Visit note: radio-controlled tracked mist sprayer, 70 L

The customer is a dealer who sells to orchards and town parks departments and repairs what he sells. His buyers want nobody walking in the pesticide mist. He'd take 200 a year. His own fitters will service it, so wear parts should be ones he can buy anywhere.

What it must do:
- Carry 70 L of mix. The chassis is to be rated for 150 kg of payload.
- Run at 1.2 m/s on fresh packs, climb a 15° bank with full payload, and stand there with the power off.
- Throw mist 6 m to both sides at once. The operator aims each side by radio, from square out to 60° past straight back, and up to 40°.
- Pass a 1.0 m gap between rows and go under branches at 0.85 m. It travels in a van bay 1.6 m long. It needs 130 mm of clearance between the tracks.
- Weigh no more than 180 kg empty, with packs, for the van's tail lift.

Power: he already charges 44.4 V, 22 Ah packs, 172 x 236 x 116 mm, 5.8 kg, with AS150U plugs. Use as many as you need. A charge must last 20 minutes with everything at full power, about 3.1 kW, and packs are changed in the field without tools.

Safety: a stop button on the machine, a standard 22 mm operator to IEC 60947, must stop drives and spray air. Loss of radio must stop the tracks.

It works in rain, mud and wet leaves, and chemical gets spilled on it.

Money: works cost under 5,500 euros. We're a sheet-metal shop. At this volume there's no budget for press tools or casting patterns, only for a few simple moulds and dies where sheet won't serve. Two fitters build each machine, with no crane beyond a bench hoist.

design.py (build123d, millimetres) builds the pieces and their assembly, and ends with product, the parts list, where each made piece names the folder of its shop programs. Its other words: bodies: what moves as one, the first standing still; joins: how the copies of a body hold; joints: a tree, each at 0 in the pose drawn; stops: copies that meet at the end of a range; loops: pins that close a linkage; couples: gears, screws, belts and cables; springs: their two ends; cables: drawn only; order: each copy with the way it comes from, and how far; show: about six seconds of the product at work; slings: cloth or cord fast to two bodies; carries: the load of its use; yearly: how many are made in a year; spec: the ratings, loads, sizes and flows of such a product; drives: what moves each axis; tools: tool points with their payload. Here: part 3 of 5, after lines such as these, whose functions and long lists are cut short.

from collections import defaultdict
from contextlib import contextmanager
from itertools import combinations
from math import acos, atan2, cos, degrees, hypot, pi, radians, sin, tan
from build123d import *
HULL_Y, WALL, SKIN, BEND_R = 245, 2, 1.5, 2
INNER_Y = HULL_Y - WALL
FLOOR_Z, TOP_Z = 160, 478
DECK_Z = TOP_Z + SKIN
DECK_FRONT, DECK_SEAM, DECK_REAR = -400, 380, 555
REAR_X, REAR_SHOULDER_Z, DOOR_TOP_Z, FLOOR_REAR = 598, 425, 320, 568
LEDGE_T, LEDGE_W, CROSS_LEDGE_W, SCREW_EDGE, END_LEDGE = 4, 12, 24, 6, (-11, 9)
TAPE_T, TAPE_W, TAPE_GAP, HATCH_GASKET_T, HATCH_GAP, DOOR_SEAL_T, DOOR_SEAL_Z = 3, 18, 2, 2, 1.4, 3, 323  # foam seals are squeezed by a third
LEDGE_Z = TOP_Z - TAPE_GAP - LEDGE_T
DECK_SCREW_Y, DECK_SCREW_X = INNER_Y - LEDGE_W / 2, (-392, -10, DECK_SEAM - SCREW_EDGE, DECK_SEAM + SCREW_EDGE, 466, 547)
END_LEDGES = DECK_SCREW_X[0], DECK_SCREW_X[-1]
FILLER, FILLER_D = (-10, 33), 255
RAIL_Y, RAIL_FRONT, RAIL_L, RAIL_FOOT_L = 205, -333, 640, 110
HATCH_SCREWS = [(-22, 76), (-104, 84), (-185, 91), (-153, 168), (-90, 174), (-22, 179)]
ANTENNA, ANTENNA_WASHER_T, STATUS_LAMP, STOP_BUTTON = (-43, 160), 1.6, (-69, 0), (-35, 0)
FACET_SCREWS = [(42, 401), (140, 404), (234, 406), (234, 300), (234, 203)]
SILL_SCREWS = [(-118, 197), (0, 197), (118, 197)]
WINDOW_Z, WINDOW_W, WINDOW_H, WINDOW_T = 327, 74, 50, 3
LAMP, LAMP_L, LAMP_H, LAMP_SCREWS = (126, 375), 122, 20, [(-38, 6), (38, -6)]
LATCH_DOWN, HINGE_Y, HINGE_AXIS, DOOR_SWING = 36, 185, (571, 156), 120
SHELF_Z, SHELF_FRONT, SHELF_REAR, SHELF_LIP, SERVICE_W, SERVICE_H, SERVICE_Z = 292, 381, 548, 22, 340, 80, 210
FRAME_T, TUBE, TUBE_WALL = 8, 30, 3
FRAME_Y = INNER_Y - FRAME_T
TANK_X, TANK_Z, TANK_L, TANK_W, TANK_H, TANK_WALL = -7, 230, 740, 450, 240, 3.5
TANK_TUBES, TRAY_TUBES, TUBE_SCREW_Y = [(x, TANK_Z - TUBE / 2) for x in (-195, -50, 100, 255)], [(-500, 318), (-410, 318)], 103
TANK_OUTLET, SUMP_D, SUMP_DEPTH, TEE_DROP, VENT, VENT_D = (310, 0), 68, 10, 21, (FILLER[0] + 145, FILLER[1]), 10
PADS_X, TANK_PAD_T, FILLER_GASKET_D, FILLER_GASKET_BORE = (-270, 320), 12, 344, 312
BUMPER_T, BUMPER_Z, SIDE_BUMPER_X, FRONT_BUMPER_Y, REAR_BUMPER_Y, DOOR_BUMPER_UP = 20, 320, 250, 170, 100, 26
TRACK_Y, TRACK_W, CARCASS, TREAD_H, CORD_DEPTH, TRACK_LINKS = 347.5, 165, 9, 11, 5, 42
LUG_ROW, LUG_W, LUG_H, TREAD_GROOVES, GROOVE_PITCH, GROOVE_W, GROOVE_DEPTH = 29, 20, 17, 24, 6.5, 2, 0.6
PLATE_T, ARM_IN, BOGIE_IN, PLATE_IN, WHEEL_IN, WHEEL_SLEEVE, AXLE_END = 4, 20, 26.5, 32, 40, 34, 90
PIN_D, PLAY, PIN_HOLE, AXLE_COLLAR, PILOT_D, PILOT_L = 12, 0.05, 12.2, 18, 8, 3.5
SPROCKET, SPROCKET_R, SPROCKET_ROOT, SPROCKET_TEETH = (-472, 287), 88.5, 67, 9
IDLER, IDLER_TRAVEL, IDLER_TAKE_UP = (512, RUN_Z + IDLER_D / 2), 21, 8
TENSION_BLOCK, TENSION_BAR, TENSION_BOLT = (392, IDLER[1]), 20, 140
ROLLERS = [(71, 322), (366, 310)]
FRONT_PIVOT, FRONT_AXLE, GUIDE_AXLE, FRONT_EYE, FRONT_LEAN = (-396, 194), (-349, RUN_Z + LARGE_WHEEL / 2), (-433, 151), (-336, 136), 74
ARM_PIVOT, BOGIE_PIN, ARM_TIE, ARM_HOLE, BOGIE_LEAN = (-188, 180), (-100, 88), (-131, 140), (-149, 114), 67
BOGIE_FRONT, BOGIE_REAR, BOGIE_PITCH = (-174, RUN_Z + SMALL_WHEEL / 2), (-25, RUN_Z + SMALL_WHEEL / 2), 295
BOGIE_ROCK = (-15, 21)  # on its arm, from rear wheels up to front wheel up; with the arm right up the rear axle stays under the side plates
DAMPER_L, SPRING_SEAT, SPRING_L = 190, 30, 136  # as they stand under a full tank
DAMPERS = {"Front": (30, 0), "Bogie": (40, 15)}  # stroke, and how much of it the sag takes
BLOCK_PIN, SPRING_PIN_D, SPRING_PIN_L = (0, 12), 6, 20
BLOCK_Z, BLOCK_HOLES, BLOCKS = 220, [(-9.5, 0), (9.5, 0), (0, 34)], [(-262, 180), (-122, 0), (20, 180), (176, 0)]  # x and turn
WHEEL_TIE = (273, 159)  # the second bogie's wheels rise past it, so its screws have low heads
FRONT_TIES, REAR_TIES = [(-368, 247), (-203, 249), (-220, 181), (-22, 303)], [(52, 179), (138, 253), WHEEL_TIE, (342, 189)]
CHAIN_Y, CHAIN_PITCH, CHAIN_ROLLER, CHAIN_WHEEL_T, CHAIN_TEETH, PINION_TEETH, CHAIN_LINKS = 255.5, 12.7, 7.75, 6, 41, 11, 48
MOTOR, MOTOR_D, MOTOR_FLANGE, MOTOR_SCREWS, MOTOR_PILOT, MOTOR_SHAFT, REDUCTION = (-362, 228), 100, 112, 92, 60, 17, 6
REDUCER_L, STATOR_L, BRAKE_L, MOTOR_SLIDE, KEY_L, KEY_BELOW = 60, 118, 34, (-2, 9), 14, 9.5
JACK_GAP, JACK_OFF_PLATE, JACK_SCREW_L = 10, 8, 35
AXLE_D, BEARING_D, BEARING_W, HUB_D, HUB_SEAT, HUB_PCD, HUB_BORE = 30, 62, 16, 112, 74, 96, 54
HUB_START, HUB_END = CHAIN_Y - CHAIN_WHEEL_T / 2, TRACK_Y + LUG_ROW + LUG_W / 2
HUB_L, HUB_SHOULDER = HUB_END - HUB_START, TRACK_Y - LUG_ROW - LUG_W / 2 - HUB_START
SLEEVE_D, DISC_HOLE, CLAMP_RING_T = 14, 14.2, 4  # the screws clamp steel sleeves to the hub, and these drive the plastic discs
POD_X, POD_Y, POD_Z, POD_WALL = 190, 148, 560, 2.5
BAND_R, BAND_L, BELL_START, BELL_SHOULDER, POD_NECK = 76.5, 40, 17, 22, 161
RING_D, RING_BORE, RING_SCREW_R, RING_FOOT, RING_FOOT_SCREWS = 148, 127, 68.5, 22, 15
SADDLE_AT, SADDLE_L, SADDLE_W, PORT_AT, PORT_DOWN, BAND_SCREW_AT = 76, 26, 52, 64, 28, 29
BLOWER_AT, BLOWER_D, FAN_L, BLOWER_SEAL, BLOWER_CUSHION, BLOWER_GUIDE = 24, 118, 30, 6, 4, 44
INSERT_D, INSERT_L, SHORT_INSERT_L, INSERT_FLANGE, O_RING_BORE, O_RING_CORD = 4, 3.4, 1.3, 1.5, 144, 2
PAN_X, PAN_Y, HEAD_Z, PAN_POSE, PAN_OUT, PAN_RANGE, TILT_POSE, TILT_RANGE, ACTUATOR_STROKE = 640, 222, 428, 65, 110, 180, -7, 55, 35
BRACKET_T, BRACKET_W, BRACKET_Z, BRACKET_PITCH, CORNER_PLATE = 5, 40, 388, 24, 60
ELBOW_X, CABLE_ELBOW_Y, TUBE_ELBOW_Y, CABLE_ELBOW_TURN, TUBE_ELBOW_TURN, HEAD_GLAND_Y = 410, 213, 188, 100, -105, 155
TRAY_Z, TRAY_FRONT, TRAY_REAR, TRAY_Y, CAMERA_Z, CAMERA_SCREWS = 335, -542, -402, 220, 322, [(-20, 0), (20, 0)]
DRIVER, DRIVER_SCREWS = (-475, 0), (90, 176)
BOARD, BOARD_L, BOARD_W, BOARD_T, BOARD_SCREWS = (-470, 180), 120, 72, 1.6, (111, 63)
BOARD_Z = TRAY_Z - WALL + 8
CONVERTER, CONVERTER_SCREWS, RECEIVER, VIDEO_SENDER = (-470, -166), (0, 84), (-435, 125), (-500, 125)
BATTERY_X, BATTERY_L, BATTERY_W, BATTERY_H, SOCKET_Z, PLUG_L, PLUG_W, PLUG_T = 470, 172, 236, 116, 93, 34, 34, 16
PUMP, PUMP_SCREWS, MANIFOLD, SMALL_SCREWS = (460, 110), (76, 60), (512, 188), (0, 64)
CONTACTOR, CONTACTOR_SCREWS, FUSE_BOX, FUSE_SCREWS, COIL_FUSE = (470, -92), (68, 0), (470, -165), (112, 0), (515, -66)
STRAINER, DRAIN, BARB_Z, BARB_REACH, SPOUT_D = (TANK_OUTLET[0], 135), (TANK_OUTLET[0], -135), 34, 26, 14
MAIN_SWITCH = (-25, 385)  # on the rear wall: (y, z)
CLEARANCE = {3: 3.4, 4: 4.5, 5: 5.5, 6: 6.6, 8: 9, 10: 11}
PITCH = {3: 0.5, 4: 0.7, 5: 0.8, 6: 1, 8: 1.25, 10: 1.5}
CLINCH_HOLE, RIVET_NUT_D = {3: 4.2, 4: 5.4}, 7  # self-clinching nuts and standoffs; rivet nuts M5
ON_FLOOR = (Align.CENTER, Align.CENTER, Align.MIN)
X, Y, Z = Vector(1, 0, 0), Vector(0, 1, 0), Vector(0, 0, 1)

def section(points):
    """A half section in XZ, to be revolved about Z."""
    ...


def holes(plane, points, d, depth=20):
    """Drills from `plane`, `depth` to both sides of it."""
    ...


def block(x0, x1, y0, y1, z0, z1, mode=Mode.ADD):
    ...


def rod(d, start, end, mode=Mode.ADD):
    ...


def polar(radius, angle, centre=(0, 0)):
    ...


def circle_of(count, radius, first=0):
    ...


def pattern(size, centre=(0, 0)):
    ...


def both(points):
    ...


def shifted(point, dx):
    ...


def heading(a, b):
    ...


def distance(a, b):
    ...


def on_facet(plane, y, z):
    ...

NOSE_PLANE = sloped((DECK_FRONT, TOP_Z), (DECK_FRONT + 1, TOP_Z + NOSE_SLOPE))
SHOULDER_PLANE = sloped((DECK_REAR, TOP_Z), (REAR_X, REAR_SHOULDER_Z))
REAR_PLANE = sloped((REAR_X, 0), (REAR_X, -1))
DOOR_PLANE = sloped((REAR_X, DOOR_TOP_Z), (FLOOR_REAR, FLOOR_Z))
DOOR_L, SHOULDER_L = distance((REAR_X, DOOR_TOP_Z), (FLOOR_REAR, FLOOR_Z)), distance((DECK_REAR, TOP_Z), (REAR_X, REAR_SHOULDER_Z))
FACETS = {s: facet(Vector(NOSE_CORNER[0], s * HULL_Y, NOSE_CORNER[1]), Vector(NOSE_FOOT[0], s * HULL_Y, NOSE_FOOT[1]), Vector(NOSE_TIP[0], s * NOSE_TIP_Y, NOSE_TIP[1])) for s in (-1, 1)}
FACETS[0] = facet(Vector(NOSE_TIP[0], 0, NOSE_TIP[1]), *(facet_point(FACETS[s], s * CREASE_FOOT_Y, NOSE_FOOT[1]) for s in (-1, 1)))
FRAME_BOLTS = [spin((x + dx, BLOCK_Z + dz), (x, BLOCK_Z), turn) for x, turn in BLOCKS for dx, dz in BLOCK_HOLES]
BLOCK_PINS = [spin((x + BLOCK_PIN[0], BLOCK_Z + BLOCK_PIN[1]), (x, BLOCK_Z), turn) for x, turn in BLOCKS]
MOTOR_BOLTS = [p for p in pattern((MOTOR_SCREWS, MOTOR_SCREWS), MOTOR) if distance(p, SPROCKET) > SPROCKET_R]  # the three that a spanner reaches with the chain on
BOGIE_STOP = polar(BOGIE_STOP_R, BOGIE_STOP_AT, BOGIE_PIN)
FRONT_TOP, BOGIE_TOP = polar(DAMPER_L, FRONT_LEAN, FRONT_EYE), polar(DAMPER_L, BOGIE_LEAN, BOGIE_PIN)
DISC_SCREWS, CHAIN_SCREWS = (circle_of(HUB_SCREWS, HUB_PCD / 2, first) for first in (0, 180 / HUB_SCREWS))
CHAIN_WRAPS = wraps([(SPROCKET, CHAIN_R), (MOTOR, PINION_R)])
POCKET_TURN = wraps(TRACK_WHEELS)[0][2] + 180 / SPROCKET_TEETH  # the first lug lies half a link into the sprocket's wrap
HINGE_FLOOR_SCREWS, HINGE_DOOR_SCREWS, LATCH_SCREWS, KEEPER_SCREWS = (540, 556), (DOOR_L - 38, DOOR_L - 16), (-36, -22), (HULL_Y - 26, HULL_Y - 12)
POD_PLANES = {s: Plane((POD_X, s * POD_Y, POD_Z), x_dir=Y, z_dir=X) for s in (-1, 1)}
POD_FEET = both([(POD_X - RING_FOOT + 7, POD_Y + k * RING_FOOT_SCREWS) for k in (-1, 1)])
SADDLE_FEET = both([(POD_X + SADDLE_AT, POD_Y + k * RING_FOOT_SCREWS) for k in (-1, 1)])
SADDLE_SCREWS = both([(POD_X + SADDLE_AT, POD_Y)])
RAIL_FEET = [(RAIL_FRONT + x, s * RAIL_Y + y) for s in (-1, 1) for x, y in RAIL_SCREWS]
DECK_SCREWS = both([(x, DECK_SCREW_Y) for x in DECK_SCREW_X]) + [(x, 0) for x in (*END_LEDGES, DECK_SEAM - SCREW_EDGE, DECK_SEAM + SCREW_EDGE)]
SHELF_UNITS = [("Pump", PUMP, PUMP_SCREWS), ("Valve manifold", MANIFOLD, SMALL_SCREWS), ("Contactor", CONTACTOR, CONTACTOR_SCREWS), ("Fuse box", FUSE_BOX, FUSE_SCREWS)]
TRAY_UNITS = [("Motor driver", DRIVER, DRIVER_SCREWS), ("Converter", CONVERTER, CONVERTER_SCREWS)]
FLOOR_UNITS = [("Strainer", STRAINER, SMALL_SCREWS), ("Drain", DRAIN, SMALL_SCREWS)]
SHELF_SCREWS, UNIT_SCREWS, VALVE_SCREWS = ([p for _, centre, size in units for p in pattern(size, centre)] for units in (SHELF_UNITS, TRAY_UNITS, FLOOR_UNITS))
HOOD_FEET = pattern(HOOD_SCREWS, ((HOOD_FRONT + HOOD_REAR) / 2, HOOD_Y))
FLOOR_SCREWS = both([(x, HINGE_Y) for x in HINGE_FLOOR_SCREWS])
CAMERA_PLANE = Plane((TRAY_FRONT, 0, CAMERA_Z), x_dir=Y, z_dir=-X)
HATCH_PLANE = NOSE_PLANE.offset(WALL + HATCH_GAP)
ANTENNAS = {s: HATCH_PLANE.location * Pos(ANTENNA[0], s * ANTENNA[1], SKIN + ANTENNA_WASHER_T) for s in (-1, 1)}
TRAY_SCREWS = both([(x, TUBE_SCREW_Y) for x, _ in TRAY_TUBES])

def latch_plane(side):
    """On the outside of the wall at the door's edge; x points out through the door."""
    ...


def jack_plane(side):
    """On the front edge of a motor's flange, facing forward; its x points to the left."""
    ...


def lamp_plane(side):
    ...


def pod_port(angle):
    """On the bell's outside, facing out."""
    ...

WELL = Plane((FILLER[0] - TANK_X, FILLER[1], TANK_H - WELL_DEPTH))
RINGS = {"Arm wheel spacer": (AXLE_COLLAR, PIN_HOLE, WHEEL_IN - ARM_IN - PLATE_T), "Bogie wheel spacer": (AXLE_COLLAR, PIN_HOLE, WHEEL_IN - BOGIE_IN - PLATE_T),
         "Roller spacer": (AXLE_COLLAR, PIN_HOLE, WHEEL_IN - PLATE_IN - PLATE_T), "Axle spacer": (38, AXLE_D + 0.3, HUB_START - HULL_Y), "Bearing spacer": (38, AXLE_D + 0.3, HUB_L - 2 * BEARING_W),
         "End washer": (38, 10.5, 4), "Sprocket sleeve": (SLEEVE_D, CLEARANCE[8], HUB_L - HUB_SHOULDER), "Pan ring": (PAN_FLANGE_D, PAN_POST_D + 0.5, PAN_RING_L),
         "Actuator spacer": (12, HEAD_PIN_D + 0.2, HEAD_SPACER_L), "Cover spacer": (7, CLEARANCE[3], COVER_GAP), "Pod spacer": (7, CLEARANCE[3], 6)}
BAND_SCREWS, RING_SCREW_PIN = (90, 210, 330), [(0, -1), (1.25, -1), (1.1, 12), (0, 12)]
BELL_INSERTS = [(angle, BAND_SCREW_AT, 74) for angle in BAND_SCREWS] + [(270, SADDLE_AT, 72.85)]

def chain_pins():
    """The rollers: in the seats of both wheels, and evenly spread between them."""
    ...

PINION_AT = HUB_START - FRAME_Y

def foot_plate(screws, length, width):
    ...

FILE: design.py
def make_motor_driver():
    with BuildPart() as driver:
        foot_plate(DRIVER_SCREWS, 130, 190)
        block(-63, 48, -80, 80, 4, 38)
        block(48, 63, -70, 70, 4, 24)  # screw terminals and keyed sockets
        with Locations((-8, 0, 38)):
            with GridLocations(0, 13, 1, 12):
                Box(108, 3, 12, align=ON_FLOOR)
    return driver.part


def make_converter():
    with BuildPart() as converter:
        foot_plate(CONVERTER_SCREWS, 60, 96)
        block(-36, 36, -34, 34, 0, 26)
        with Locations((0, 0, 26)):
            with GridLocations(0, 8, 1, 8):
                Box(70, 2, 6, align=ON_FLOOR)
    return converter.part


def make_radio():
    with BuildPart() as radio:
        Box(36, 26, 14, align=ON_FLOOR)
        rod(6, (0, 0, 14), (0, 0, 20))
    return radio.part


def make_camera():
    with BuildPart() as camera:
        block(-25, 25, -8, 8, 0, 2)
        block(-12, 12, -12, 12, 0, 14)
        rod(14, (0, 0, 14), (0, 0, 24))
        holes(Plane.XY, CAMERA_SCREWS, CLEARANCE[3])
    return camera.part


def make_battery():
    rear = BATTERY_L / 2
    with BuildPart() as battery:
        Box(BATTERY_L, BATTERY_W, BATTERY_H, align=ON_FLOOR)
        fillet(battery.edges(), 5)
        block(rear, rear + 18, -55, 55, 40, 60)  # a strap, set low so that the pack doesn't tip when it is drawn
        block(rear, rear + 16, -53, 53, 40, 60, Mode.SUBTRACT)
        block(rear, rear + PLUG_T, 0, 20, SOCKET_Z - PLUG_W / 2, SOCKET_Z + PLUG_W / 2)  # keyed AS150U socket; it opens sideways, so the plug lies along the pack
        block(rear + 3, rear + PLUG_T - 3, 0, 12, SOCKET_Z - PLUG_W / 2 + 3, SOCKET_Z + PLUG_W / 2 - 3, Mode.SUBTRACT)
    return battery.part


def make_battery_plug():
    """The origin is the middle of the socket's mouth."""
    with BuildPart() as plug:
        block(0.5 - PLUG_T / 2, PLUG_T / 2, -PLUG_L, 0, -PLUG_W / 2, PLUG_W / 2)
        block(3 - PLUG_T / 2, PLUG_T / 2 - 3, 0, 11, 3 - PLUG_W / 2, PLUG_W / 2 - 3)
    return plug.part


def make_pump():
    with BuildPart() as pump:
        foot_plate(PUMP_SCREWS, 88, 74)
        block(-20, 20, -30, 30, 4, 14)
        rod(60, (0, -35, 38), (0, 65, 38))
        block(-33, 33, -80, -35, 8, 70)
        rod(36, (0, -100, 38), (0, -80, 38))
        rod(10, (-50, -62, 38), (50, -62, 38))
        rod(7, (-50, -62, 38), (50, -62, 38), Mode.SUBTRACT)
    return pump.part


def make_strainer():
    """Its bowl lies toward the door; the shut-off's knob is on top."""
    ends = [(0, s * BARB_REACH, BARB_Z) for s in (-1, 1)]
    with BuildPart() as strainer:
        foot_plate(SMALL_SCREWS, 24, 76)
        rod(28, (0, 0, 0), (0, 0, 50))
        rod(18, (0, 0, 50), (0, 0, 59))
        with Locations(Plane((0, 0, BARB_Z), z_dir=X)):
            add(Solid.revolve(section([(0, 0), (14, 0), (14, 14), (21, 14), (21, 24), (18, 24), (17, 64, 8), (0, 64)]), 360, Axis.Z))
        rod(10, *ends)
        rod(7, *ends, Mode.SUBTRACT)
    return strainer.part


def make_drain():
    """A ball valve inside the hull, with its lever toward the door; its spout ends flush with the belly."""
    with BuildPart() as drain:
        foot_plate(SMALL_SCREWS, 24, 76)
        rod(SPOUT_D, (0, 0, -WALL), (0, 0, 0))
        rod(28, (0, 0, 0), (0, 0, 48))
        block(-7, 50, -6, 6, 48, 54)
        rod(10, (0, 0, BARB_Z), (0, BARB_REACH, BARB_Z))
        rod(7, (0, 0, BARB_Z), (0, BARB_REACH, BARB_Z), Mode.SUBTRACT)
        rod(10, (0, 0, -WALL), (0, 0, BARB_Z + 4), Mode.SUBTRACT)
    return drain.part


def make_valve_manifold():
    with BuildPart() as manifold:
        foot_plate(SMALL_SCREWS, 30, 76)
        block(-14, 14, -26, 26, 4, 30)
        rod(10, (0, 0, 30), (0, 0, 46))
        for y in (-17, 17):
            rod(15, (0, y, 30), (0, y, 52))
            rod(6, (0, y, 52), (0, y, 64))
            rod(3, (0, y, 18), (0, y, 64), Mode.SUBTRACT)
        rod(6, (0, -19, 18), (0, 19, 18), Mode.SUBTRACT)
        rod(7, (0, 0, 18), (0, 0, 46), Mode.SUBTRACT)
    return manifold.part


def make_contactor():
    with BuildPart() as contactor:
        foot_plate(CONTACTOR_SCREWS, 80, 30)
        rod(54, (0, 0, 0), (0, 0, 58))
        for y in (-13, 13):
            rod(8, (0, y, 58), (0, y, 72))
    return contactor.part


def make_coil_fuse():
    with BuildPart() as holder:
        Box(32, 14, 18, align=ON_FLOOR)
        fillet(holder.edges().filter_by(Axis.Z), 3)
    return holder.part


def make_fuse_box():
    with BuildPart() as box:
        foot_plate(FUSE_SCREWS, 124, 30)
        block(-50, 50, -28, 28, 0, 36)
        with Locations((0, 0, 36)):
            with GridLocations(18, 36, 5, 2):
                Cylinder(3, 10, align=ON_FLOOR)
    return box.part

# Hinge and latch. The hinge's origin is on its pin; it is drawn shut, in the hull's directions.
HINGE_ORIGIN = Vector(HINGE_AXIS[0], 0, HINGE_AXIS[1])
DOOR_LEAF = Plane(DOOR_PLANE.offset(WALL).origin - HINGE_ORIGIN, x_dir=DOOR_PLANE.x_dir, z_dir=DOOR_PLANE.z_dir)


def make_hinge_leaf():
    under = FLOOR_Z - HINGE_AXIS[1]
    with BuildPart() as leaf:
        block(HINGE_FLOOR_SCREWS[0] - 8 - HINGE_AXIS[0], -2, -11, 11, under - 2, under)
        rod(8, (0, -11, 0), (0, 11, 0))
        with Locations(Rot(0, DOOR_SWING, 0) * DOOR_LEAF.location * Pos(DOOR_L, 0, 2)):  # the lug that stops the open door, hanging clear of the packs
            block(-8, 4, -11, 11, 0, 2)
        block(-5, 5, -5.1, 5.1, -3.6, 5, Mode.SUBTRACT)
        rod(4, (0, -11, 0), (0, 11, 0))
        holes(Plane.XY, [(x - HINGE_AXIS[0], 0) for x in HINGE_FLOOR_SCREWS], CLEARANCE[4])
    return leaf.part


def make_hinge_strap():
    with BuildPart() as strap:
        with Locations(DOOR_LEAF):
            block(HINGE_DOOR_SCREWS[0] - 8, DOOR_L - 3, -11, 11, 0, 2)
            block(DOOR_L - 3, DOOR_L + 2, -5, 5, 0, 2)
        rod(7, (0, -5, 0), (0, 5, 0))
        holes(Plane.XZ, [(0, 0)], 4.1)
        holes(DOOR_LEAF, [(x, 0) for x in HINGE_DOOR_SCREWS], CLEARANCE[4])
    return strap.part


LATCH_PIVOT = (-48, 7)


def make_latch_base():
    with BuildPart() as base:
        block(-60, -15, -10, 10, 0, 2)
        for y in (-10, 8.2):
            block(LATCH_PIVOT[0] - 4, LATCH_PIVOT[0] + 4, y, y + 1.8, 2, LATCH_PIVOT[1] + 4)
        rod(3, (LATCH_PIVOT[0], -10, LATCH_PIVOT[1]), (LATCH_PIVOT[0], 10, LATCH_PIVOT[1]))
        holes(Plane.XY, [(x, 0) for x in LATCH_SCREWS], CLEARANCE[4])
    return base.part


def make_latch_lever():
    """Lever and bail; the bail lies behind the keeper's tongue."""
    bail = WALL + 2 + 1.5
    with BuildPart() as lever:
        rod(7, (LATCH_PIVOT[0], -8, LATCH_PIVOT[1]), (LATCH_PIVOT[0], 8, LATCH_PIVOT[1]))
        block(LATCH_PIVOT[0], -16, -8, 8, LATCH_PIVOT[1], LATCH_PIVOT[1] + 5)
        block(-26, -18, -13, 13, 5, LATCH_PIVOT[1] + 3)
        for y in (-11.5, 11.5):
            rod(3, (-22, y, 7), (bail + 1.5, y, 7))
        rod(2.9, (bail, -11.5, 7), (bail, 11.5, 7))
        holes(Plane.XZ, [LATCH_PIVOT], 3.1)
        holes(Plane.XY, [(x, 0) for x in LATCH_SCREWS], 8.2)
    return lever.part


def make_keeper():
    with BuildPart() as keeper:
        block(WALL, WALL + 2, -8, 8, KEEPER_SCREWS[0] - HULL_Y - 7, 9)
        holes(Plane.YZ, [(0, y - HULL_Y) for y in KEEPER_SCREWS], CLEARANCE[4])
    return keeper.part


# ================================================================ Standard parts
def make_screw(standard, d, length):
    """The origin is under the head; the shank points to -z."""
    with BuildPart() as screw:
        revolve(section([(0, 0), (0, -length), (0.38 * d, -length), (d / 2, 0.12 * d - length), (d / 2, 0)]), Axis.Z)
        if standard == "ISO4017":
            flats, high = {8: (13, 5.3), 10: (16, 6.4)}[d]
            with BuildSketch():
                RegularPolygon(flats / 2, 6, major_radius=False)
            extrude(amount=high)
        else:
            head, high = {"ISO4762": (1.5 * d + 1, d), "ISO7380": ({6: 10.5, 8: 14}.get(d, 1.9 * d), 0.55 * d), "TAPPING": (1.9 * d, 0.83 * d), "ISO4026": (0, 0)}[standard]
            if head:
                crown = [(head / 2, 0.9 * d), (head / 2 - 0.1 * d, d)] if standard == "ISO4762" else [(head / 2, 0.2 * high), (0.41 * head, 0.65 * high), (0.24 * head, high)]
                revolve(section([(0, 0), (head / 2, 0), *crown, (0, high)]), Axis.Z)
            with BuildSketch(Plane.XY.offset(high)):
                RegularPolygon(d * (0.38 if standard == "ISO4762" else 0.27), 6, major_radius=False)
            extrude(amount=-0.4 * d, mode=Mode.SUBTRACT)
    return screw.part


def make_nut(d, flats, high, collar=0):
    with BuildPart() as nut:
        with BuildSketch():
            RegularPolygon(flats / 2, 6, major_radius=False)
        extrude(amount=high)
        if collar:
            revolve(section([(0, high), (0.47 * flats, high), (0.4 * flats, high + collar), (0, high + collar)]), Axis.Z)
        holes(Plane.XY, [(0, 0)], d)
    return nut.part


def make_sleeve(outside, bore, length):
    """A washer, a standoff or one ring of a bearing."""
    with BuildPart() as sleeve:
        Cylinder(outside / 2, length, align=ON_FLOOR)
        Cylinder(bore / 2, length, align=ON_FLOOR, mode=Mode.SUBTRACT)
    return sleeve.part


def make_clinch_nut(d, across, high):
    with BuildPart() as nut:
        revolve(section([(d / 2, -0.9), (CLINCH_HOLE[d] / 2, -0.9), (CLINCH_HOLE[d] / 2, 0), (across / 2, 0), (across / 2, high), (d / 2, high)]), Axis.Z)
    return nut.part


def make_insert(length):
    """Its outer end lies on z = 0, its flange below."""
    with BuildPart() as insert:
        revolve(section([(1.5, 0), (INSERT_D / 2, 0), (INSERT_D / 2, -length), (3, -length), (3, -length - INSERT_FLANGE), (1.5, -length - INSERT_FLANGE)]), Axis.Z)
    return insert.part


def make_o_ring():
    with BuildPart() as ring:
        Torus((O_RING_BORE + O_RING_CORD) / 2, O_RING_CORD / 2)
    return ring.part


def make_gland():
    with BuildPart() as gland:
        add(make_nut(6, 15, 3.5))
        revolve(section([(3, -8), (6, -8), (6, 5.5), (8.35, 5.5), (8.35, 16), (6, 22), (3, 22)]), Axis.Z)
    return gland.part


# ================================================================ Where each copy goes, in the order of assembly
# Machine screws are set with thread locker.
PLACES, BODIES, ORDER = defaultdict(list), defaultdict(list, hull=[]), [[]]
JOINS, JOINTS, STOPS, LOOPS, COUPLES, SPRINGS, DRIVES, SLINGS, TOOLS = [], [], [], [], [], [], [], [], []
SIDES = {-1: "left", 1: "right"}
STANDARDS = {"Cap screw": "ISO4762", "Button screw": "ISO7380", "Low-head screw": "ISO7380", "Bolt": "ISO4017", "Tapping screw": "TAPPING", "Set screw": "ISO4026"}


def copy_of(piece, place, body="hull"):
    PLACES[piece].append(place.location if isinstance(place, Plane) else place)
    BODIES[body].append(f"{piece}-{len(PLACES[piece])}")
    return BODIES[body][-1]


def step(names, way=None, travel=60, **more):
    ORDER[-1].append({"put": names, **({"from": list(way), "travel": travel} if way else {}), **more})
    return names


def fit(piece, places, way=None, travel=60, body="hull", **more):
    """Puts copies of one piece on in one step, and gives their names (or the name, for one place)."""
    names = step([copy_of(piece, place, body) for place in (places if isinstance(places, list) else [places])], way, travel, **more)
    return names if isinstance(places, list) else names[0]


def screws(piece, plane, points, body="hull", travel=None):
    """Screws or nuts that bear on `plane` and come from its +z."""
    return fit(piece, [plane.location * Pos(*p) for p in points], plane.z_dir, travel or 10 + (float(piece.split("x")[-1]) if "screw" in piece or "Bolt" in piece else 20), body)


@contextmanager
def group(name, way=None, travel=60, **more):
    """What is put on inside this block is built on the bench first."""
    ORDER.append([])
    yield
    steps = ORDER.pop()
    ORDER[-1].append({"group": name, "steps": steps})
    step(["@" + name], way, travel, **more)


def join(first, others, how):
    JOINS.extend([first, other, how] for other in (others if isinstance(others, list) else [others]))


def clinch(sheet, d, plane, points, body="hull"):
    """Self-clinching nuts behind a sheet; `plane` lies in its far face and looks toward the screws' heads."""
    join(sheet, fit(f"Clinch nut M{d}", [plane.location * Pos(*p) * Rot(180, 0, 0) for p in points], -plane.z_dir, 8, body), "press")


def joint(name, kind, on, at, axis, **more):
    JOINTS.append({"name": name, "type": kind, "on": on, "moves": name, "at": list(at), "axis": list(axis), **more})


def facing(y, way):
    """The plane at y that faces `way` (1 or -1) along Y."""
    return Plane((0, y, 0), x_dir=X, z_dir=Y * way)


def across(point, y, way):
    return Pos(point[0], 0, point[1]) * facing(y, way).location


def upright(y0, y1, point=(0, 0), turn=0):
    """For a flat piece drawn in (x, z), lying between y0 and y1."""
    return across(point, max(y0, y1), -1) * Rot(0, 0, turn)


def level(z, way=1):
    """The plane at z that faces up or down; its x is X, and facing down its y is -Y."""
    return Plane((0, 0, z), x_dir=X, z_dir=Z * way)


def from_below(points):
    return [(x, -y) for x, y in points]


def radial(place, angle, z, radius):
    """The plane that looks out from the z axis of a placed piece."""
    return Plane(place * Plane((*polar(radius, angle), z), z_dir=(*polar(1, angle), 0)).location)


def flipped(plane, thickness):
    """For a flat piece of the other hand: the same piece, turned over about x."""
    return plane.location * Pos(0, 0, thickness) * Rot(180, 0, 0)


def inside_nut(piece, places, *moves):
    """Nuts behind a wall: they are brought down through the open deck."""
    return fit(piece, places, path=[list(move) for move in (*moves, Z * 150)])


def weld_hull():
    """MIG in a jig; the thin sheet is stitched, and its seams are sealed before painting."""
    tub = fit("Tub", Location())
    clinch(tub, 4, level(FLOOR_Z + WALL, -1), FLOOR_SCREWS)
    clinch(tub, 4, level(FLOOR_Z), VALVE_SCREWS)
    for s in SIDES:
        clinch(tub, 4, latch_plane(s).offset(-WALL), [(x, 0) for x in LATCH_SCREWS])
    with group("frame", Z, 330):
        left = fit("Frame plate", upright(-INNER_Y, -FRAME_Y))
        tubes = fit("Cross tube", [Pos(x, 0, z) for x, z in TANK_TUBES + TRAY_TUBES], Y, 30)
        right = fit("Frame plate", upright(FRAME_Y, INNER_Y), Y, 30)
        lugs = [fit("Jack lug", jack_plane(s).location * Pos(0, 0, JACK_GAP) * Rot(0, 0, 90 + 90 * s), -Y * s, 30) for s in SIDES]
    for plate, lug in zip((left, right), lugs):
        join(plate, tubes + [lug, tub], "weld")
    with group("chin", -X, 150):
        chin = fit("Chin", Location())
        clinch(chin, 4, FACETS[0].offset(-WALL), [on_facet(FACETS[0], y, z) for y, z in SILL_SCREWS])
    with group("shelf", Z, 300):
        shelf = fit("Shelf", Location())
        clinch(shelf, 4, level(SHELF_Z - WALL), SHELF_SCREWS + HOOD_FEET)
    join(tub, [chin, shelf], "weld")
    ledges = fit("Deck ledge", [Pos(0, s * DECK_SCREW_Y, LEDGE_Z) for s in SIDES], Z, 20)
    join(tub, ledges, "weld")
    for cross in [fit("Cross ledge", Pos(DECK_SEAM, 0, LEDGE_Z), Z, 20), *fit("End ledge", [Pos(x, 0, LEDGE_Z) for x in END_LEDGES], Z, 20)]:
        join(cross, ledges, "weld")
    other_hand = FACETS[-1].location * Rot(0, 180, 0)
    join(tub, fit("Front ledge", [other_hand, FACETS[1].offset(-LEDGE_T)], -X, 60), "weld")
    with group("nose cover", Z, 80):
        nose = fit("Nose cover", NOSE_PLANE)
        clinch(nose, 4, NOSE_PLANE, both(HATCH_SCREWS))
    with group("rear wall", X, 60):
        wall = fit("Rear wall", Location())
        corners = fit("Corner plate", [Plane((REAR_X, s * PAN_Y, BRACKET_Z), x_dir=Y * s, z_dir=-X) for s in SIDES], -X, 20)
    join(wall, corners, "weld")
    join(tub, [nose, wall, *corners], "weld")
    for s in SIDES:
        join(tub, fit(SIDES[s].title() + " wing", Location(), Y * s, 30), "weld")
    for tube, (x, z) in zip(tubes[len(TANK_TUBES):], TRAY_TUBES):
        join(tube, fit("Rivet nut M5", [Pos(x, s * TUBE_SCREW_Y, z + TUBE / 2 - 12) for s in SIDES], Z, 20), "crimp")
    return tubes[:len(TANK_TUBES)]


def wheel(kind, name, carrier, point, y, way, coming=None):
    """A bought wheel on its own hinge; its bearings' bush stays with the axle."""
    place = across(point, y, way)
    parts = [copy_of(f"{kind} tyre", place, name), copy_of(f"{kind} centre", place, name), copy_of(f"{kind} bearings", place, carrier)]
    step(parts, coming or Y * way, 120 if coming else 60)
    joint(name, "hinge", carrier, (point[0], y, point[1]), Y)
    return name, parts[0]


def running_gear(side):
    """Builds the side frames with their inner wheels, lays the track on, and then fits the outer wheels."""
    hand, middle, out, rolling, outer_wheels = SIDES[side], side * TRACK_Y, Y * side, [], []
    y = lambda offset: middle + side * offset
    plate = lambda piece, inside, way, dx, body: fit(piece, upright(y(way * inside), y(way * (inside + PLATE_T)), (dx, 0)), out * way, 100, body)
    pins = lambda piece, points, half, body: fit(piece, [across(p, y(-half), side) for p in points], out, 100, body)
    clamp = lambda piece, points, outside, way, body, travel=40: fit(piece, [across(p, y(way * outside), side * way) for p in points], out * way, travel, body)
    axles = lambda piece, points, body: fit(piece, [across(p, middle, side) for p in points], out, 130, body)

    def pivot_screws(points, outside, way, body):
        clamp("Washer M6", points, outside, way, body)
        clamp("Cap screw M6x16", points, outside + 1.6, way, body)

    def axle_end(way, kind, name, point, spacer, body):
        spacers = clamp(spacer, [point], WHEEL_IN - RINGS[spacer][2], way, body, 80)
        rolling.append(wheel(kind, f"{hand} {'outer' if way > 0 else 'inner'} {name}", body, point, y(way * (WHEEL_IN + WHEEL_SLEEVE / 2)), side * way))
        clamp("Washer M10", [point], WHEEL_IN + WHEEL_SLEEVE, way, body)
        clamp("Lock nut M10", [point], WHEEL_IN + WHEEL_SLEEVE + 2, way, body)
        return spacers[0]

    def inner_wheel(*which):
        outer_wheels.append(which)
        return axle_end(-1, *which)

    def arm_plate(piece, way, dx, bushes, body):
        name = plate(piece, ARM_IN, way, dx, body)
        for bush, point in bushes:
            join(name, clamp(bush, [point], ARM_IN + PLATE_T, way, body), "press")

    def coil_over(name, arm, holder, pivot, eye, top, spring):
        """Hangs from the side plates and pushes the arm down; its stroke ends the arm's swing both ways."""
        place = Pos(eye[0], middle, eye[1]) * Rot(0, 90 - heading(eye, top), 0)
        rod_body, tube_body = f"{name} damper rod", f"{name} damper"
        kind = spring.split()[0]
        stroke, sag = DAMPERS[kind]
        parts = step([copy_of(f"{kind} damper body", place, tube_body), copy_of(f"{kind} damper rod", place, rod_body), copy_of(spring, place * Pos(0, 0, SPRING_SEAT), tube_body)], out, 100)
        link, reach = distance(pivot, eye), distance(pivot, top)
        opening = lambda length: degrees(acos((link ** 2 + reach ** 2 - length ** 2) / (2 * link * reach)))
        swing = [round(opening(DAMPER_L) - opening(length), 2) for length in (DAMPER_L + sag, DAMPER_L + sag - stroke)]
        up = (place * Pos(0, 0, 1)).position - place.position
        joint(arm, "hinge", "hull", (pivot[0], middle, pivot[1]), -Y, range=swing)
        joint(rod_body, "hinge", "hull", (top[0], middle, top[1]), Y)
        joint(tube_body, "slide", rod_body, place.position, up, range=[-sag, stroke - sag])
        LOOPS.append({"between": [tube_body, holder], "at": list(place.position), "axis": list(Y)})
        STOPS.extend({"joint": arm, "at": at, "between": parts[:2]} for at in swing)
        SPRINGS.append({"copy": parts[2], "from": [tube_body, list(place.position + up * SPRING_SEAT)], "to": [rod_body, list(place.position + up * (SPRING_SEAT + SPRING_L))]})
        return swing[1]

    def front_arm():
        """Its spring's preload, 1500 N on a lever of 74, holds it down against the track's rated pull in reverse."""
        arm = f"{hand} front arm"
        with group(arm, out, 150):
            arm_plate("Front arm", -1, 0, [("Arm bush", FRONT_PIVOT)], arm)
            pins("Arm tie", [FRONT_EYE, GUIDE_AXLE], ARM_IN, arm)
            clamp("Cap screw M6x12", [FRONT_EYE, GUIDE_AXLE], ARM_IN + PLATE_T, -1, arm)
            axles("Arm axle", [FRONT_AXLE], arm)
            coil_over(f"{hand} front", arm, arm, FRONT_PIVOT, FRONT_EYE, FRONT_TOP, "Front spring")
            guide, place = f"{hand} guide wheel", across(GUIDE_AXLE, middle, side)
            step([copy_of("Guide wheel", place, guide), copy_of("Guide bearings", place, arm)], out, 100)
            joint(guide, "hinge", arm, place.position, Y)
            arm_plate("Front arm", 1, 0, [("Arm bush", FRONT_PIVOT)], arm)
            clamp("Cap screw M6x12", [FRONT_EYE, GUIDE_AXLE], ARM_IN + PLATE_T, 1, arm)

    def bogie(which, dx):
        arm, rocker = f"{hand} {which} trailing arm", f"{hand} {which} bogie"
        pivot, pin, tie, front, rear, top = (shifted(p, dx) for p in (ARM_PIVOT, BOGIE_PIN, ARM_TIE, BOGIE_FRONT, BOGIE_REAR, BOGIE_TOP))
        bushes = [("Arm bush", pivot), ("Bogie bush", pin)]
        with group(rocker, out, 190):
            arm_plate("Trailing arm", -1, dx, bushes, arm)
            stop = clamp("Cap screw M6x6", [shifted(BOGIE_STOP, dx)], ARM_IN + PLATE_T, -1, arm)
            pins("Arm tie", [tie], ARM_IN, arm)
            clamp("Button screw M6x12", [tie], ARM_IN + PLATE_T, -1, arm)
            pins("Bogie pin", [pin], BOGIE_IN, rocker)
            swing = coil_over(f"{hand} {which}", arm, rocker, pivot, pin, top, "Bogie spring")
            arm_plate("Trailing arm", 1, dx, bushes, arm)
            clamp("Button screw M6x12", [tie], ARM_IN + PLATE_T, 1, arm)
            slotted = plate("Inner bogie plate", BOGIE_IN, -1, dx, rocker)
            pins("Bogie wheel spacer", [front], BOGIE_IN, rocker)
            rolling.append(wheel("Small wheel", f"{hand} {which} centre wheel", rocker, front, middle, side, Vector(-1, 0, -1).normalized()))
            pins("Bogie pin", [front], BOGIE_IN, rocker)
            pivot_screws([pin, front], BOGIE_IN + PLATE_T, -1, rocker)
            pins("Bogie wheel spacer", [front], -WHEEL_SLEEVE / 2, rocker)
            axles("Bogie axle", [rear], rocker)
            plate("Bogie plate", BOGIE_IN, 1, dx, rocker)
            pivot_screws([pin, front], BOGIE_IN + PLATE_T, 1, rocker)
        joint(rocker, "hinge", arm, (pin[0], middle, pin[1]), Y, range=list(BOGIE_ROCK), after={arm: swing})
        STOPS.extend({"joint": rocker, "at": at, "between": [slotted, *stop]} for at in BOGIE_ROCK)
        return rocker, rear

    def side_frame(end, ties, pivots, blocks, inside):
        inner = plate(f"{end} inner plate", PLATE_IN, -1, 0, "hull")
        hangers = pins("Spring pin", [BLOCK_PINS[k] for k in blocks], PLATE_IN + (PLATE_T + SPRING_PIN_L) / 2, "hull")
        join(inner, hangers, "press")
        pins("Plate tie", ties, PLATE_IN, "hull")
        pins("Pivot pin", pivots, PLATE_IN, "hull")
        for way in (-1, 1):
            if way > 0:
                result = inside()
                for k, hanger in zip(blocks, hangers):
                    x, turn = BLOCKS[k]
                    join(hanger, [fit("Frame block", upright(y(-PLATE_IN), y(PLATE_IN), (x, BLOCK_Z), turn), out, 100), hull_blocks[k]], "press")
                plate(f"{end} side plate", PLATE_IN, 1, 0, "hull")
            clamp("Cap screw M6x12", [tie for tie in ties if tie != WHEEL_TIE], PLATE_IN + PLATE_T, way, "hull")
            if WHEEL_TIE in ties:
                clamp("Low-head screw M6x12", [WHEEL_TIE], PLATE_IN + PLATE_T, way, "hull")
            pivot_screws(pivots, PLATE_IN + PLATE_T, way, "hull")
        return inner, result

    def front_inside():
        front_arm()
        return bogie("first", 0)

    idler, tensioner = f"{hand} idler slide", f"{hand} tensioner"

    def rear_inside():
        axles("Roller axle", ROLLERS, "hull")
        axles("Roller axle", [IDLER], idler)
        pins("Tension block", [TENSION_BLOCK], PLATE_IN, "hull")
        clamp("Cap screw M8x16", [TENSION_BLOCK], PLATE_IN + PLATE_T, -1, "hull")
        forward = lambda x: Plane((x, middle, IDLER[1]), z_dir=-X)
        with group(tensioner, -X, 140):
            fit(f"Bolt M10x{TENSION_BOLT}", forward(IDLER[0] - AXLE_COLLAR / 2 - TENSION_BOLT), body=tensioner)
            fit("Thin nut M10", forward(TENSION_BLOCK[0] - TENSION_BAR / 2), X, 140, tensioner)
        return bogie("second", BOGIE_PITCH)

    dowels = fit("Spring pin", [across(p, side * FRAME_Y, side) for p in BLOCK_PINS], out, 30)
    hull_blocks = fit("Hull block", [upright(side * HULL_Y, y(-PLATE_IN - PLATE_T), (x, BLOCK_Z), turn) for x, turn in BLOCKS], out, 100)
    for dowel, hull_block in zip(dowels, hull_blocks):
        join(dowel, [f"Frame plate-{1 + (side > 0)}", hull_block], "press")
    with group(f"{hand} front side frame", out, 250):
        _, (rocker, axle) = side_frame("Front", FRONT_TIES + [FRONT_TOP, BOGIE_TOP], [FRONT_PIVOT, ARM_PIVOT], (0, 1), front_inside)
        inner_wheel("Large wheel", "front wheel", FRONT_AXLE, "Arm wheel spacer", f"{hand} front arm")
        inner_wheel("Small wheel", "first road wheel", axle, "Bogie wheel spacer", rocker)
    fit("Bolt M8x150", [across(p, y(PLATE_IN + PLATE_T), side) for p in FRAME_BOLTS[:6]], out, 170)
    with group(f"{hand} rear side frame", out, 250):
        rear_plate, (rocker, axle) = side_frame("Rear", REAR_TIES + [shifted(BOGIE_TOP, BOGIE_PITCH)], [shifted(ARM_PIVOT, BOGIE_PITCH)], (2, 3), rear_inside)
        clamp("Cap screw M8x16", [TENSION_BLOCK], PLATE_IN + PLATE_T, 1, "hull")
        inner_wheel("Small wheel", "second road wheel", axle, "Bogie wheel spacer", rocker)
        for point, name in zip(ROLLERS, ("first top roller", "second top roller")):
            inner_wheel("Large wheel", name, point, "Roller spacer", "hull")
        spacer = inner_wheel("Idler", "idler", IDLER, "Roller spacer", idler)
    # The bolt pushes the idler back and is locked by its thin nut; then the axle's nuts clamp the side plates between collar and spacers.
    # The bolt has no end stop, and with the slot it goes IDLER_TAKE_UP further for a long or stretched track; the ranges start at the track as drawn
    turns = round(IDLER_TRAVEL / PITCH[10] * 360)
    joint(tensioner, "screw", "hull", (TENSION_BLOCK[0], middle, IDLER[1]), -X, pitch=PITCH[10], range=[0, turns])
    joint(idler, "slide", "hull", (IDLER[0], middle, IDLER[1]), -X, range=[0, IDLER_TRAVEL], after={tensioner: turns}, holds_by=[spacer, rear_plate])
    fit("Bolt M8x150", [across(p, y(PLATE_IN + PLATE_T), side) for p in FRAME_BOLTS[6:]], out, 170)
    # With the idler drawn in, the endless track has 35 of slack and is flexed on from the side; it is tensioned once the outer wheels are on.
    track = fit("Track", upright(middle, middle), in_place="wound")
    for which in outer_wheels:
        axle_end(1, *which)
    return track, rolling


def track_drive(side):
    """Gear motor 6:1, then chain 41:11: 125 rpm at the sprocket and 1.2 m/s at the track, with the packs at 48 V or more."""
    hand, out = SIDES[side], Y * side
    drive, pinion_body, rotor_body = f"{hand} track", f"{hand} pinion", f"{hand} motor"
    seats = [heading(centre, pins[0]) for (centre, *_), pins in zip(CHAIN_WRAPS, chain_pins()[1])]
    motor, shaft = across(MOTOR, side * FRAME_Y, side), across(MOTOR, side * FRAME_Y, side) * Rot(0, 0, -side * seats[1])
    with group(f"{hand} gear motor", path=[list(move) for move in (-out * 32, X * 60, Z * 130, -out * 30, Z * 200)]):
        unit = step([copy_of("Reducer housing", motor), copy_of("Motor stator", motor * Rot(0, 0, 90)), copy_of("Motor brake", motor), copy_of("Motor rotor", motor, rotor_body), copy_of("Reducer output", shaft, pinion_body)])
        fit("Key", shaft * Pos(MOTOR_SHAFT / 2 - 3, 0, PINION_AT - KEY_BELOW), (shaft * Pos(1, 0, 0)).position - shaft.position, 20, pinion_body)
        pinion = fit("Pinion", shaft * Pos(0, 0, PINION_AT), out, 40, pinion_body)
        fit("Wide washer M6", shaft * Pos(0, 0, PINION_AT + CHAIN_WHEEL_T), out, 20, pinion_body)
        fit("Button screw M6x12", shaft * Pos(0, 0, PINION_AT + CHAIN_WHEEL_T + 1.6), out, 20, pinion_body)  # with thread locker; the key takes the torque
    fit("Washer M8", [across(p, side * HULL_Y, side) for p in MOTOR_BOLTS], out, 20)
    fit("Bolt M8x20", [across(p, side * (HULL_Y + 1.6), side) for p in MOTOR_BOLTS], out, 30)
    fit(f"Set screw M8x{JACK_SCREW_L}", jack_plane(side).offset(JACK_SCREW_L), -X, 200)  # it bears the chain's pull
    fit("Thin nut M8", jack_plane(side).offset(JACK_GAP + FRAME_T), path=[list(move) for move in (-X * 30, -out * 30, -X * 200)])
    fit("Axle spacer", across(SPROCKET, side * HULL_Y, side), out, 160)
    hub_at = lambda along: across(SPROCKET, side * (HUB_START + along), side) * Rot(0, 0, -side * POCKET_TURN)
    with group(f"{hand} sprocket", out, 160):
        hub = fit("Sprocket hub", hub_at(0), body=drive)
        for along, way in ((0, -1), (HUB_L - BEARING_W, 1)):
            if way > 0:
                fit("Bearing spacer", hub_at(BEARING_W), out, 130)
            rings = step([copy_of("Hub bearing outer", hub_at(along), drive), copy_of("Hub bearing inner", hub_at(along))], out * way, 30)
            join(hub, rings[0], "press")
        chain_wheel = fit("Chain wheel", upright(side * HUB_START, side * (HUB_START + CHAIN_WHEEL_T), SPROCKET, POCKET_TURN), -out, 20, drive)
        fit("Button screw M8x20", [hub_at(0) * Pos(*p) * Rot(180, 0, 0) for p in CHAIN_SCREWS], -out, 30, drive)
        disc = fit("Sprocket disc", hub_at(HUB_SHOULDER), out, 100, drive)
        fit("Sprocket spacer", hub_at(HUB_SHOULDER + LUG_W), out, 100, drive)
        outer = fit("Sprocket disc", hub_at(HUB_L - LUG_W), out, 100, drive)
        fit("Sprocket sleeve", [hub_at(HUB_SHOULDER) * Pos(*p) for p in DISC_SCREWS], out, 100, drive)
        fit("Clamp ring", hub_at(HUB_L), out, 20, drive)
        fit("Cap screw M8x100", [hub_at(HUB_L + CLAMP_RING_T) * Pos(*p) for p in DISC_SCREWS], out, 120, drive)
    fit("End washer", hub_at(HUB_L), out, 30)
    fit("Bolt M10x25", hub_at(HUB_L + RINGS["End washer"][2]), out, 40)
    chain = fit("Chain", upright(side * CHAIN_Y, side * CHAIN_Y), in_place="wound")  # closed with a connecting link
    for name, at in ((drive, SPROCKET), (pinion_body, MOTOR), (rotor_body, MOTOR)):
        joint(name, "hinge", "hull", (at[0], side * CHAIN_Y, at[1]), -Y)
    COUPLES.append({"follows": pinion_body, "drive": drive, "between": [pinion, chain_wheel], "belt": chain})
    COUPLES.append({"follows": rotor_body, "drive": pinion_body, "ratio": REDUCTION, "between": [unit[3], unit[4]], "unit": True})
    ratio = REDUCTION * CHAIN_TEETH / PINION_TEETH
    DRIVES.append({"joint": drive, "by": [unit[1], unit[3]], "rated": round(3.4 * ratio * 0.9), "peak": round(2.5 * 3.4 * ratio * 0.9), "speed": round(2800 * 6 / ratio), "brake": True})
    return drive, disc, outer


def electrics():
    top = level(TRAY_Z)
    with group("electrics tray", path=[list(Z * 3), list(-X * 250)]):
        tray = fit("Tray", Location())
        join(tray, fit("Standoff M3x8", [Pos(*p, TRAY_Z - WALL) for p in pattern(BOARD_SCREWS, BOARD)], -Z, 20), "press")
        clinch(tray, 4, top.offset(-WALL), UNIT_SCREWS)
        clinch(tray, 3, CAMERA_PLANE.offset(-WALL), CAMERA_SCREWS)
        fit("Control board", Pos(*BOARD, BOARD_Z), Z, 30)
        screws("Button screw M3x6", level(BOARD_Z + BOARD_T), pattern(BOARD_SCREWS, BOARD))
        for name, centre, size in TRAY_UNITS:
            fit(name, Pos(*centre, TRAY_Z), Z)
            screws("Button screw M4x8", top.offset(4), pattern(size, centre))
        for name, centre in (("Receiver", RECEIVER), ("Video sender", VIDEO_SENDER)):
            join(tray, fit(name, Pos(*centre, TRAY_Z), Z), "glue")  # foam tape
        fit("Camera", CAMERA_PLANE, -X, 30)
        screws("Button screw M3x6", CAMERA_PLANE.offset(2), CAMERA_SCREWS)
    screws("Button screw M5x12", top, TRAY_SCREWS)
    for units, z in ((FLOOR_UNITS, FLOOR_Z + WALL), (SHELF_UNITS, SHELF_Z)):
        for name, centre, size in units:
            fit(name, Pos(*centre, z), path=[list(Z * 80), list(-X * 40), list(Z * 260)] if z < SHELF_Z else [list(Z * 210)])
            screws("Button screw M4x8", level(z + 4), pattern(size, centre))
    join("Shelf-1", fit("Coil fuse", Pos(*COIL_FUSE, SHELF_Z), Z, 220), "glue")  # foam tape
    y, z = MAIN_SWITCH
    fit("Main switch", REAR_PLANE.location * Pos(-z, y, WALL), X, 60)
    inside_nut("Switch nut", REAR_PLANE.location * Pos(-z, y, -5), -X * 110)
    for s in SIDES:
        gland = SHOULDER_PLANE.location * Pos(SHOULDER_L / 2, s * HEAD_GLAND_Y, 0)
        fit("Gland", gland * Pos(0, 0, WALL), SHOULDER_PLANE.z_dir, 20)
        inside_nut("Thin nut M12", gland * Pos(0, 0, -6), -SHOULDER_PLANE.z_dir * 15, -X * 80)
    fit("Switchgear hood", Location(), Z, 220)
    screws("Button screw M4x6", level(SHELF_Z + SKIN), HOOD_FEET)
    fit("Status lamp", NOSE_PLANE.location * Pos(*STATUS_LAMP, WALL), NOSE_PLANE.z_dir, 30)
    inside_nut("Thin nut M12", NOSE_PLANE.location * Pos(*STATUS_LAMP, -6), -NOSE_PLANE.z_dir * 20, X * 150)
    fit("Stop button", NOSE_PLANE.location * Pos(*STOP_BUTTON, WALL), NOSE_PLANE.z_dir, 60)
    inside_nut("Switch nut", NOSE_PLANE.location * Pos(*STOP_BUTTON, -5), -NOSE_PLANE.z_dir * 40, X * 150)


def close_nose():
    up = HATCH_PLANE.z_dir
    for s in SIDES:
        handed = lambda plane, thickness: plane.location if s > 0 else flipped(plane, thickness)
        with group(f"{SIDES[s]} hatch", up, 40):
            hatch = fit("Hatch", handed(HATCH_PLANE, SKIN))
            join(hatch, fit("Hatch gasket", handed(HATCH_PLANE.offset(-HATCH_GASKET_T), HATCH_GASKET_T), -up, 20), "glue")
            fit("Antenna washer", ANTENNAS[s] * Pos(0, 0, -ANTENNA_WASHER_T), up, 20)
            fit("Antenna", ANTENNAS[s], up, 30)
            fit("Antenna nut", ANTENNAS[s] * Pos(0, 0, -ANTENNA_WASHER_T - SKIN - 2), -up, 20)
        screws("Button screw M4x8", HATCH_PLANE.offset(SKIN), [(x, s * y) for x, y in HATCH_SCREWS])
    with group("front panel", FACETS[0].z_dir, 60):
        panel = fit("Front panel", Location())
        join(panel, fit("Window", FACETS[0].location * Pos(*on_facet(FACETS[0], 0, WINDOW_Z), -WINDOW_T), -FACETS[0].z_dir, 30), "glue")  # polyurethane bead
        for s in SIDES:
            points = [(-s * x, y) for x, y in LAMP_SCREWS]
            clinch(panel, 3, lamp_plane(s).offset(-SKIN), points)
            fit(SIDES[s].title() + " lamp", lamp_plane(s), FACETS[s].z_dir, 30)
            screws("Button screw M3x8", lamp_plane(s).offset(4), points)
    screws("Button screw M4x6", FACETS[0].offset(SKIN), [on_facet(FACETS[0], y, z) for y, z in SILL_SCREWS])
    for s in SIDES:
        screws("Button screw M4x6", FACETS[s].offset(SKIN), [on_facet(FACETS[s], s * y, z) for y, z in FACET_SCREWS])

def tank(tubes):
    base = Pos(TANK_X, 0, TANK_Z)
    well = Plane(base * WELL.location)
    for s in SIDES:
        bumper = lambda point, way: fit("Foam bumper", Plane(point, x_dir=Z, z_dir=way), way, 30)
        join("Tub-1", [bumper((TANK_X + dx, s * INNER_Y, BUMPER_Z), -Y * s) for dx in (-SIDE_BUMPER_X, SIDE_BUMPER_X)], "glue")
        join(f"Cross tube-{len(TANK_TUBES + TRAY_TUBES)}", bumper((TRAY_TUBES[-1][0] + TUBE / 2, s * FRONT_BUMPER_Y, TRAY_TUBES[-1][1]), X), "glue")
        join("Shelf-1", bumper((SHELF_FRONT, s * REAR_BUMPER_Y, SHELF_Z - 22), -X), "glue")
    with group("tank", Z, 290):
        name = fit("Tank", base)
        join(name, fit("Lid ring", well, Z, 80), "weld")  # spin-welded
        join(name, [fit("Tank outlet", Pos(*TANK_OUTLET, TANK_Z - SUMP_DEPTH), -Z, 30), fit("Tank vent", Pos(*VENT, TANK_Z + TANK_H), Z, 20)], "snap")
    join(name, tubes, "rests")  # the bumpers hold it all round, and the deck's pads hold it down
    fit("Lid", well, Z, 80, "lid")
    joint("lid", "screw", "hull", well.origin, Z, pitch=6, range=[0, 1080], comes_out=True)


def pod(side):
    hand, plane = SIDES[side], POD_PLANES[side]
    at, rotor = lambda z: plane.location * Pos(0, 0, z), f"{hand} blower"
    with group(f"{hand} pod", Z, 60):
        bell = fit("Pod bell", plane)
        for seat in (radial(plane.location, *insert) for insert in BELL_INSERTS):
            join(bell, fit("Insert M3", seat, -seat.z_dir, 10), "press")  # pressed in hot, from inside
        fit("Pod O-ring", at(BELL_SHOULDER - O_RING_CORD / 2), -X, 15)
        for angle in (-PORT_DOWN, 180 + PORT_DOWN):
            port = Plane(plane.location * pod_port(angle).location)
            join(bell, fit("Grommet", port, port.z_dir, 20), "snap")
        with group(rotor, -X, 120):
            unit = step([copy_of("Blower motor", at(BLOWER_AT)), copy_of("Blower impeller", at(BLOWER_AT), rotor)])
            join(unit[0], [fit("Blower cushion", at(BLOWER_AT + FAN_L), X, 70), fit("Blower seal", at(BLOWER_AT - BLOWER_SEAL), -X, 30)], "glue")
        fit("Pod cover", plane, -X, 50)
        for angle in BAND_SCREWS:
            screws("Button screw M3x6", radial(plane.location, angle, BAND_SCREW_AT, 76.2), [(0, 0)])
        fit("Pod ring", plane, -X, 30)
        screws("Tapping screw 2.9x13", Plane(at(-WALL) * Rot(0, 180, 0)), circle_of(6, RING_SCREW_R))
        with group(f"{hand} cuff", X, 40):
            cuff = fit("Hose cuff", at(POD_NECK))
            join(cuff, fit("Hose clip", at(POD_NECK + 2), -X, 30), "clamp")
        join(cuff, bell, "press")  # the soft cuff is stretched 3% over the spigot
    joint(rotor, "hinge", "hull", plane.origin, X)
    DRIVES.append({"joint": rotor, "by": unit, "rated": 0.24, "peak": 0.5, "speed": 120000})
    return cuff


def decks():
    join(fit("Deck seal", Pos(0, 0, TOP_Z - TAPE_GAP), Z, 20), ["Deck ledge-1", "Deck ledge-2"], "glue")
    with group("deck", Z, 60):
        deck = fit("Deck", Pos(0, 0, TOP_Z))
        clinch(deck, 4, level(TOP_Z), POD_FEET + SADDLE_FEET)
        join(deck, fit("Tank pad", [Pos(x, 0, TOP_Z - TANK_PAD_T) for x in PADS_X], -Z, 20), "glue")
        join(deck, fit("Filler gasket", Pos(*FILLER, TOP_Z - TANK_PAD_T), -Z, 20), "glue")
        fit("Rail", [Pos(RAIL_FRONT, s * RAIL_Y, DECK_Z) for s in SIDES], Z, 30)
        screws("Button screw M3x6", level(TOP_Z, -1), from_below(RAIL_FEET))
        fit("Pod saddle", [Pos(POD_X + SADDLE_AT, s * POD_Y, DECK_Z) for s in SIDES], Z, 30)
        screws("Button screw M4x6", level(DECK_Z + SKIN), SADDLE_FEET)
        fit("Pod spacer", [Pos(*p, DECK_Z + SKIN) for p in SADDLE_SCREWS], Z, 20)
        cuffs = {s: pod(s) for s in SIDES}
        screws("Button screw M4x6", level(DECK_Z + WALL), POD_FEET)
        screws("Cap screw M3x14", level(TOP_Z, -1), SADDLE_SCREWS)
    screws("Button screw M4x8", level(DECK_Z), [p for p in DECK_SCREWS if p[0] < DECK_SEAM])
    with group("rear deck", Z, 40):
        fit("Rear deck", Pos(0, 0, TOP_Z))
        for piece, y, turn in (("Elbow gland", CABLE_ELBOW_Y, CABLE_ELBOW_TURN), ("Tube elbow", TUBE_ELBOW_Y, TUBE_ELBOW_TURN)):
            fit(piece, [Pos(ELBOW_X, s * y, DECK_Z) * Rot(0, 0, s * turn) for s in SIDES], Z, 30)
            fit("Thin nut M12", [Pos(ELBOW_X, s * y, TOP_Z - 6) for s in SIDES], -Z, 20)
    screws("Button screw M4x8", level(DECK_Z), [p for p in DECK_SCREWS if p[0] > DECK_SEAM])
    return cuffs
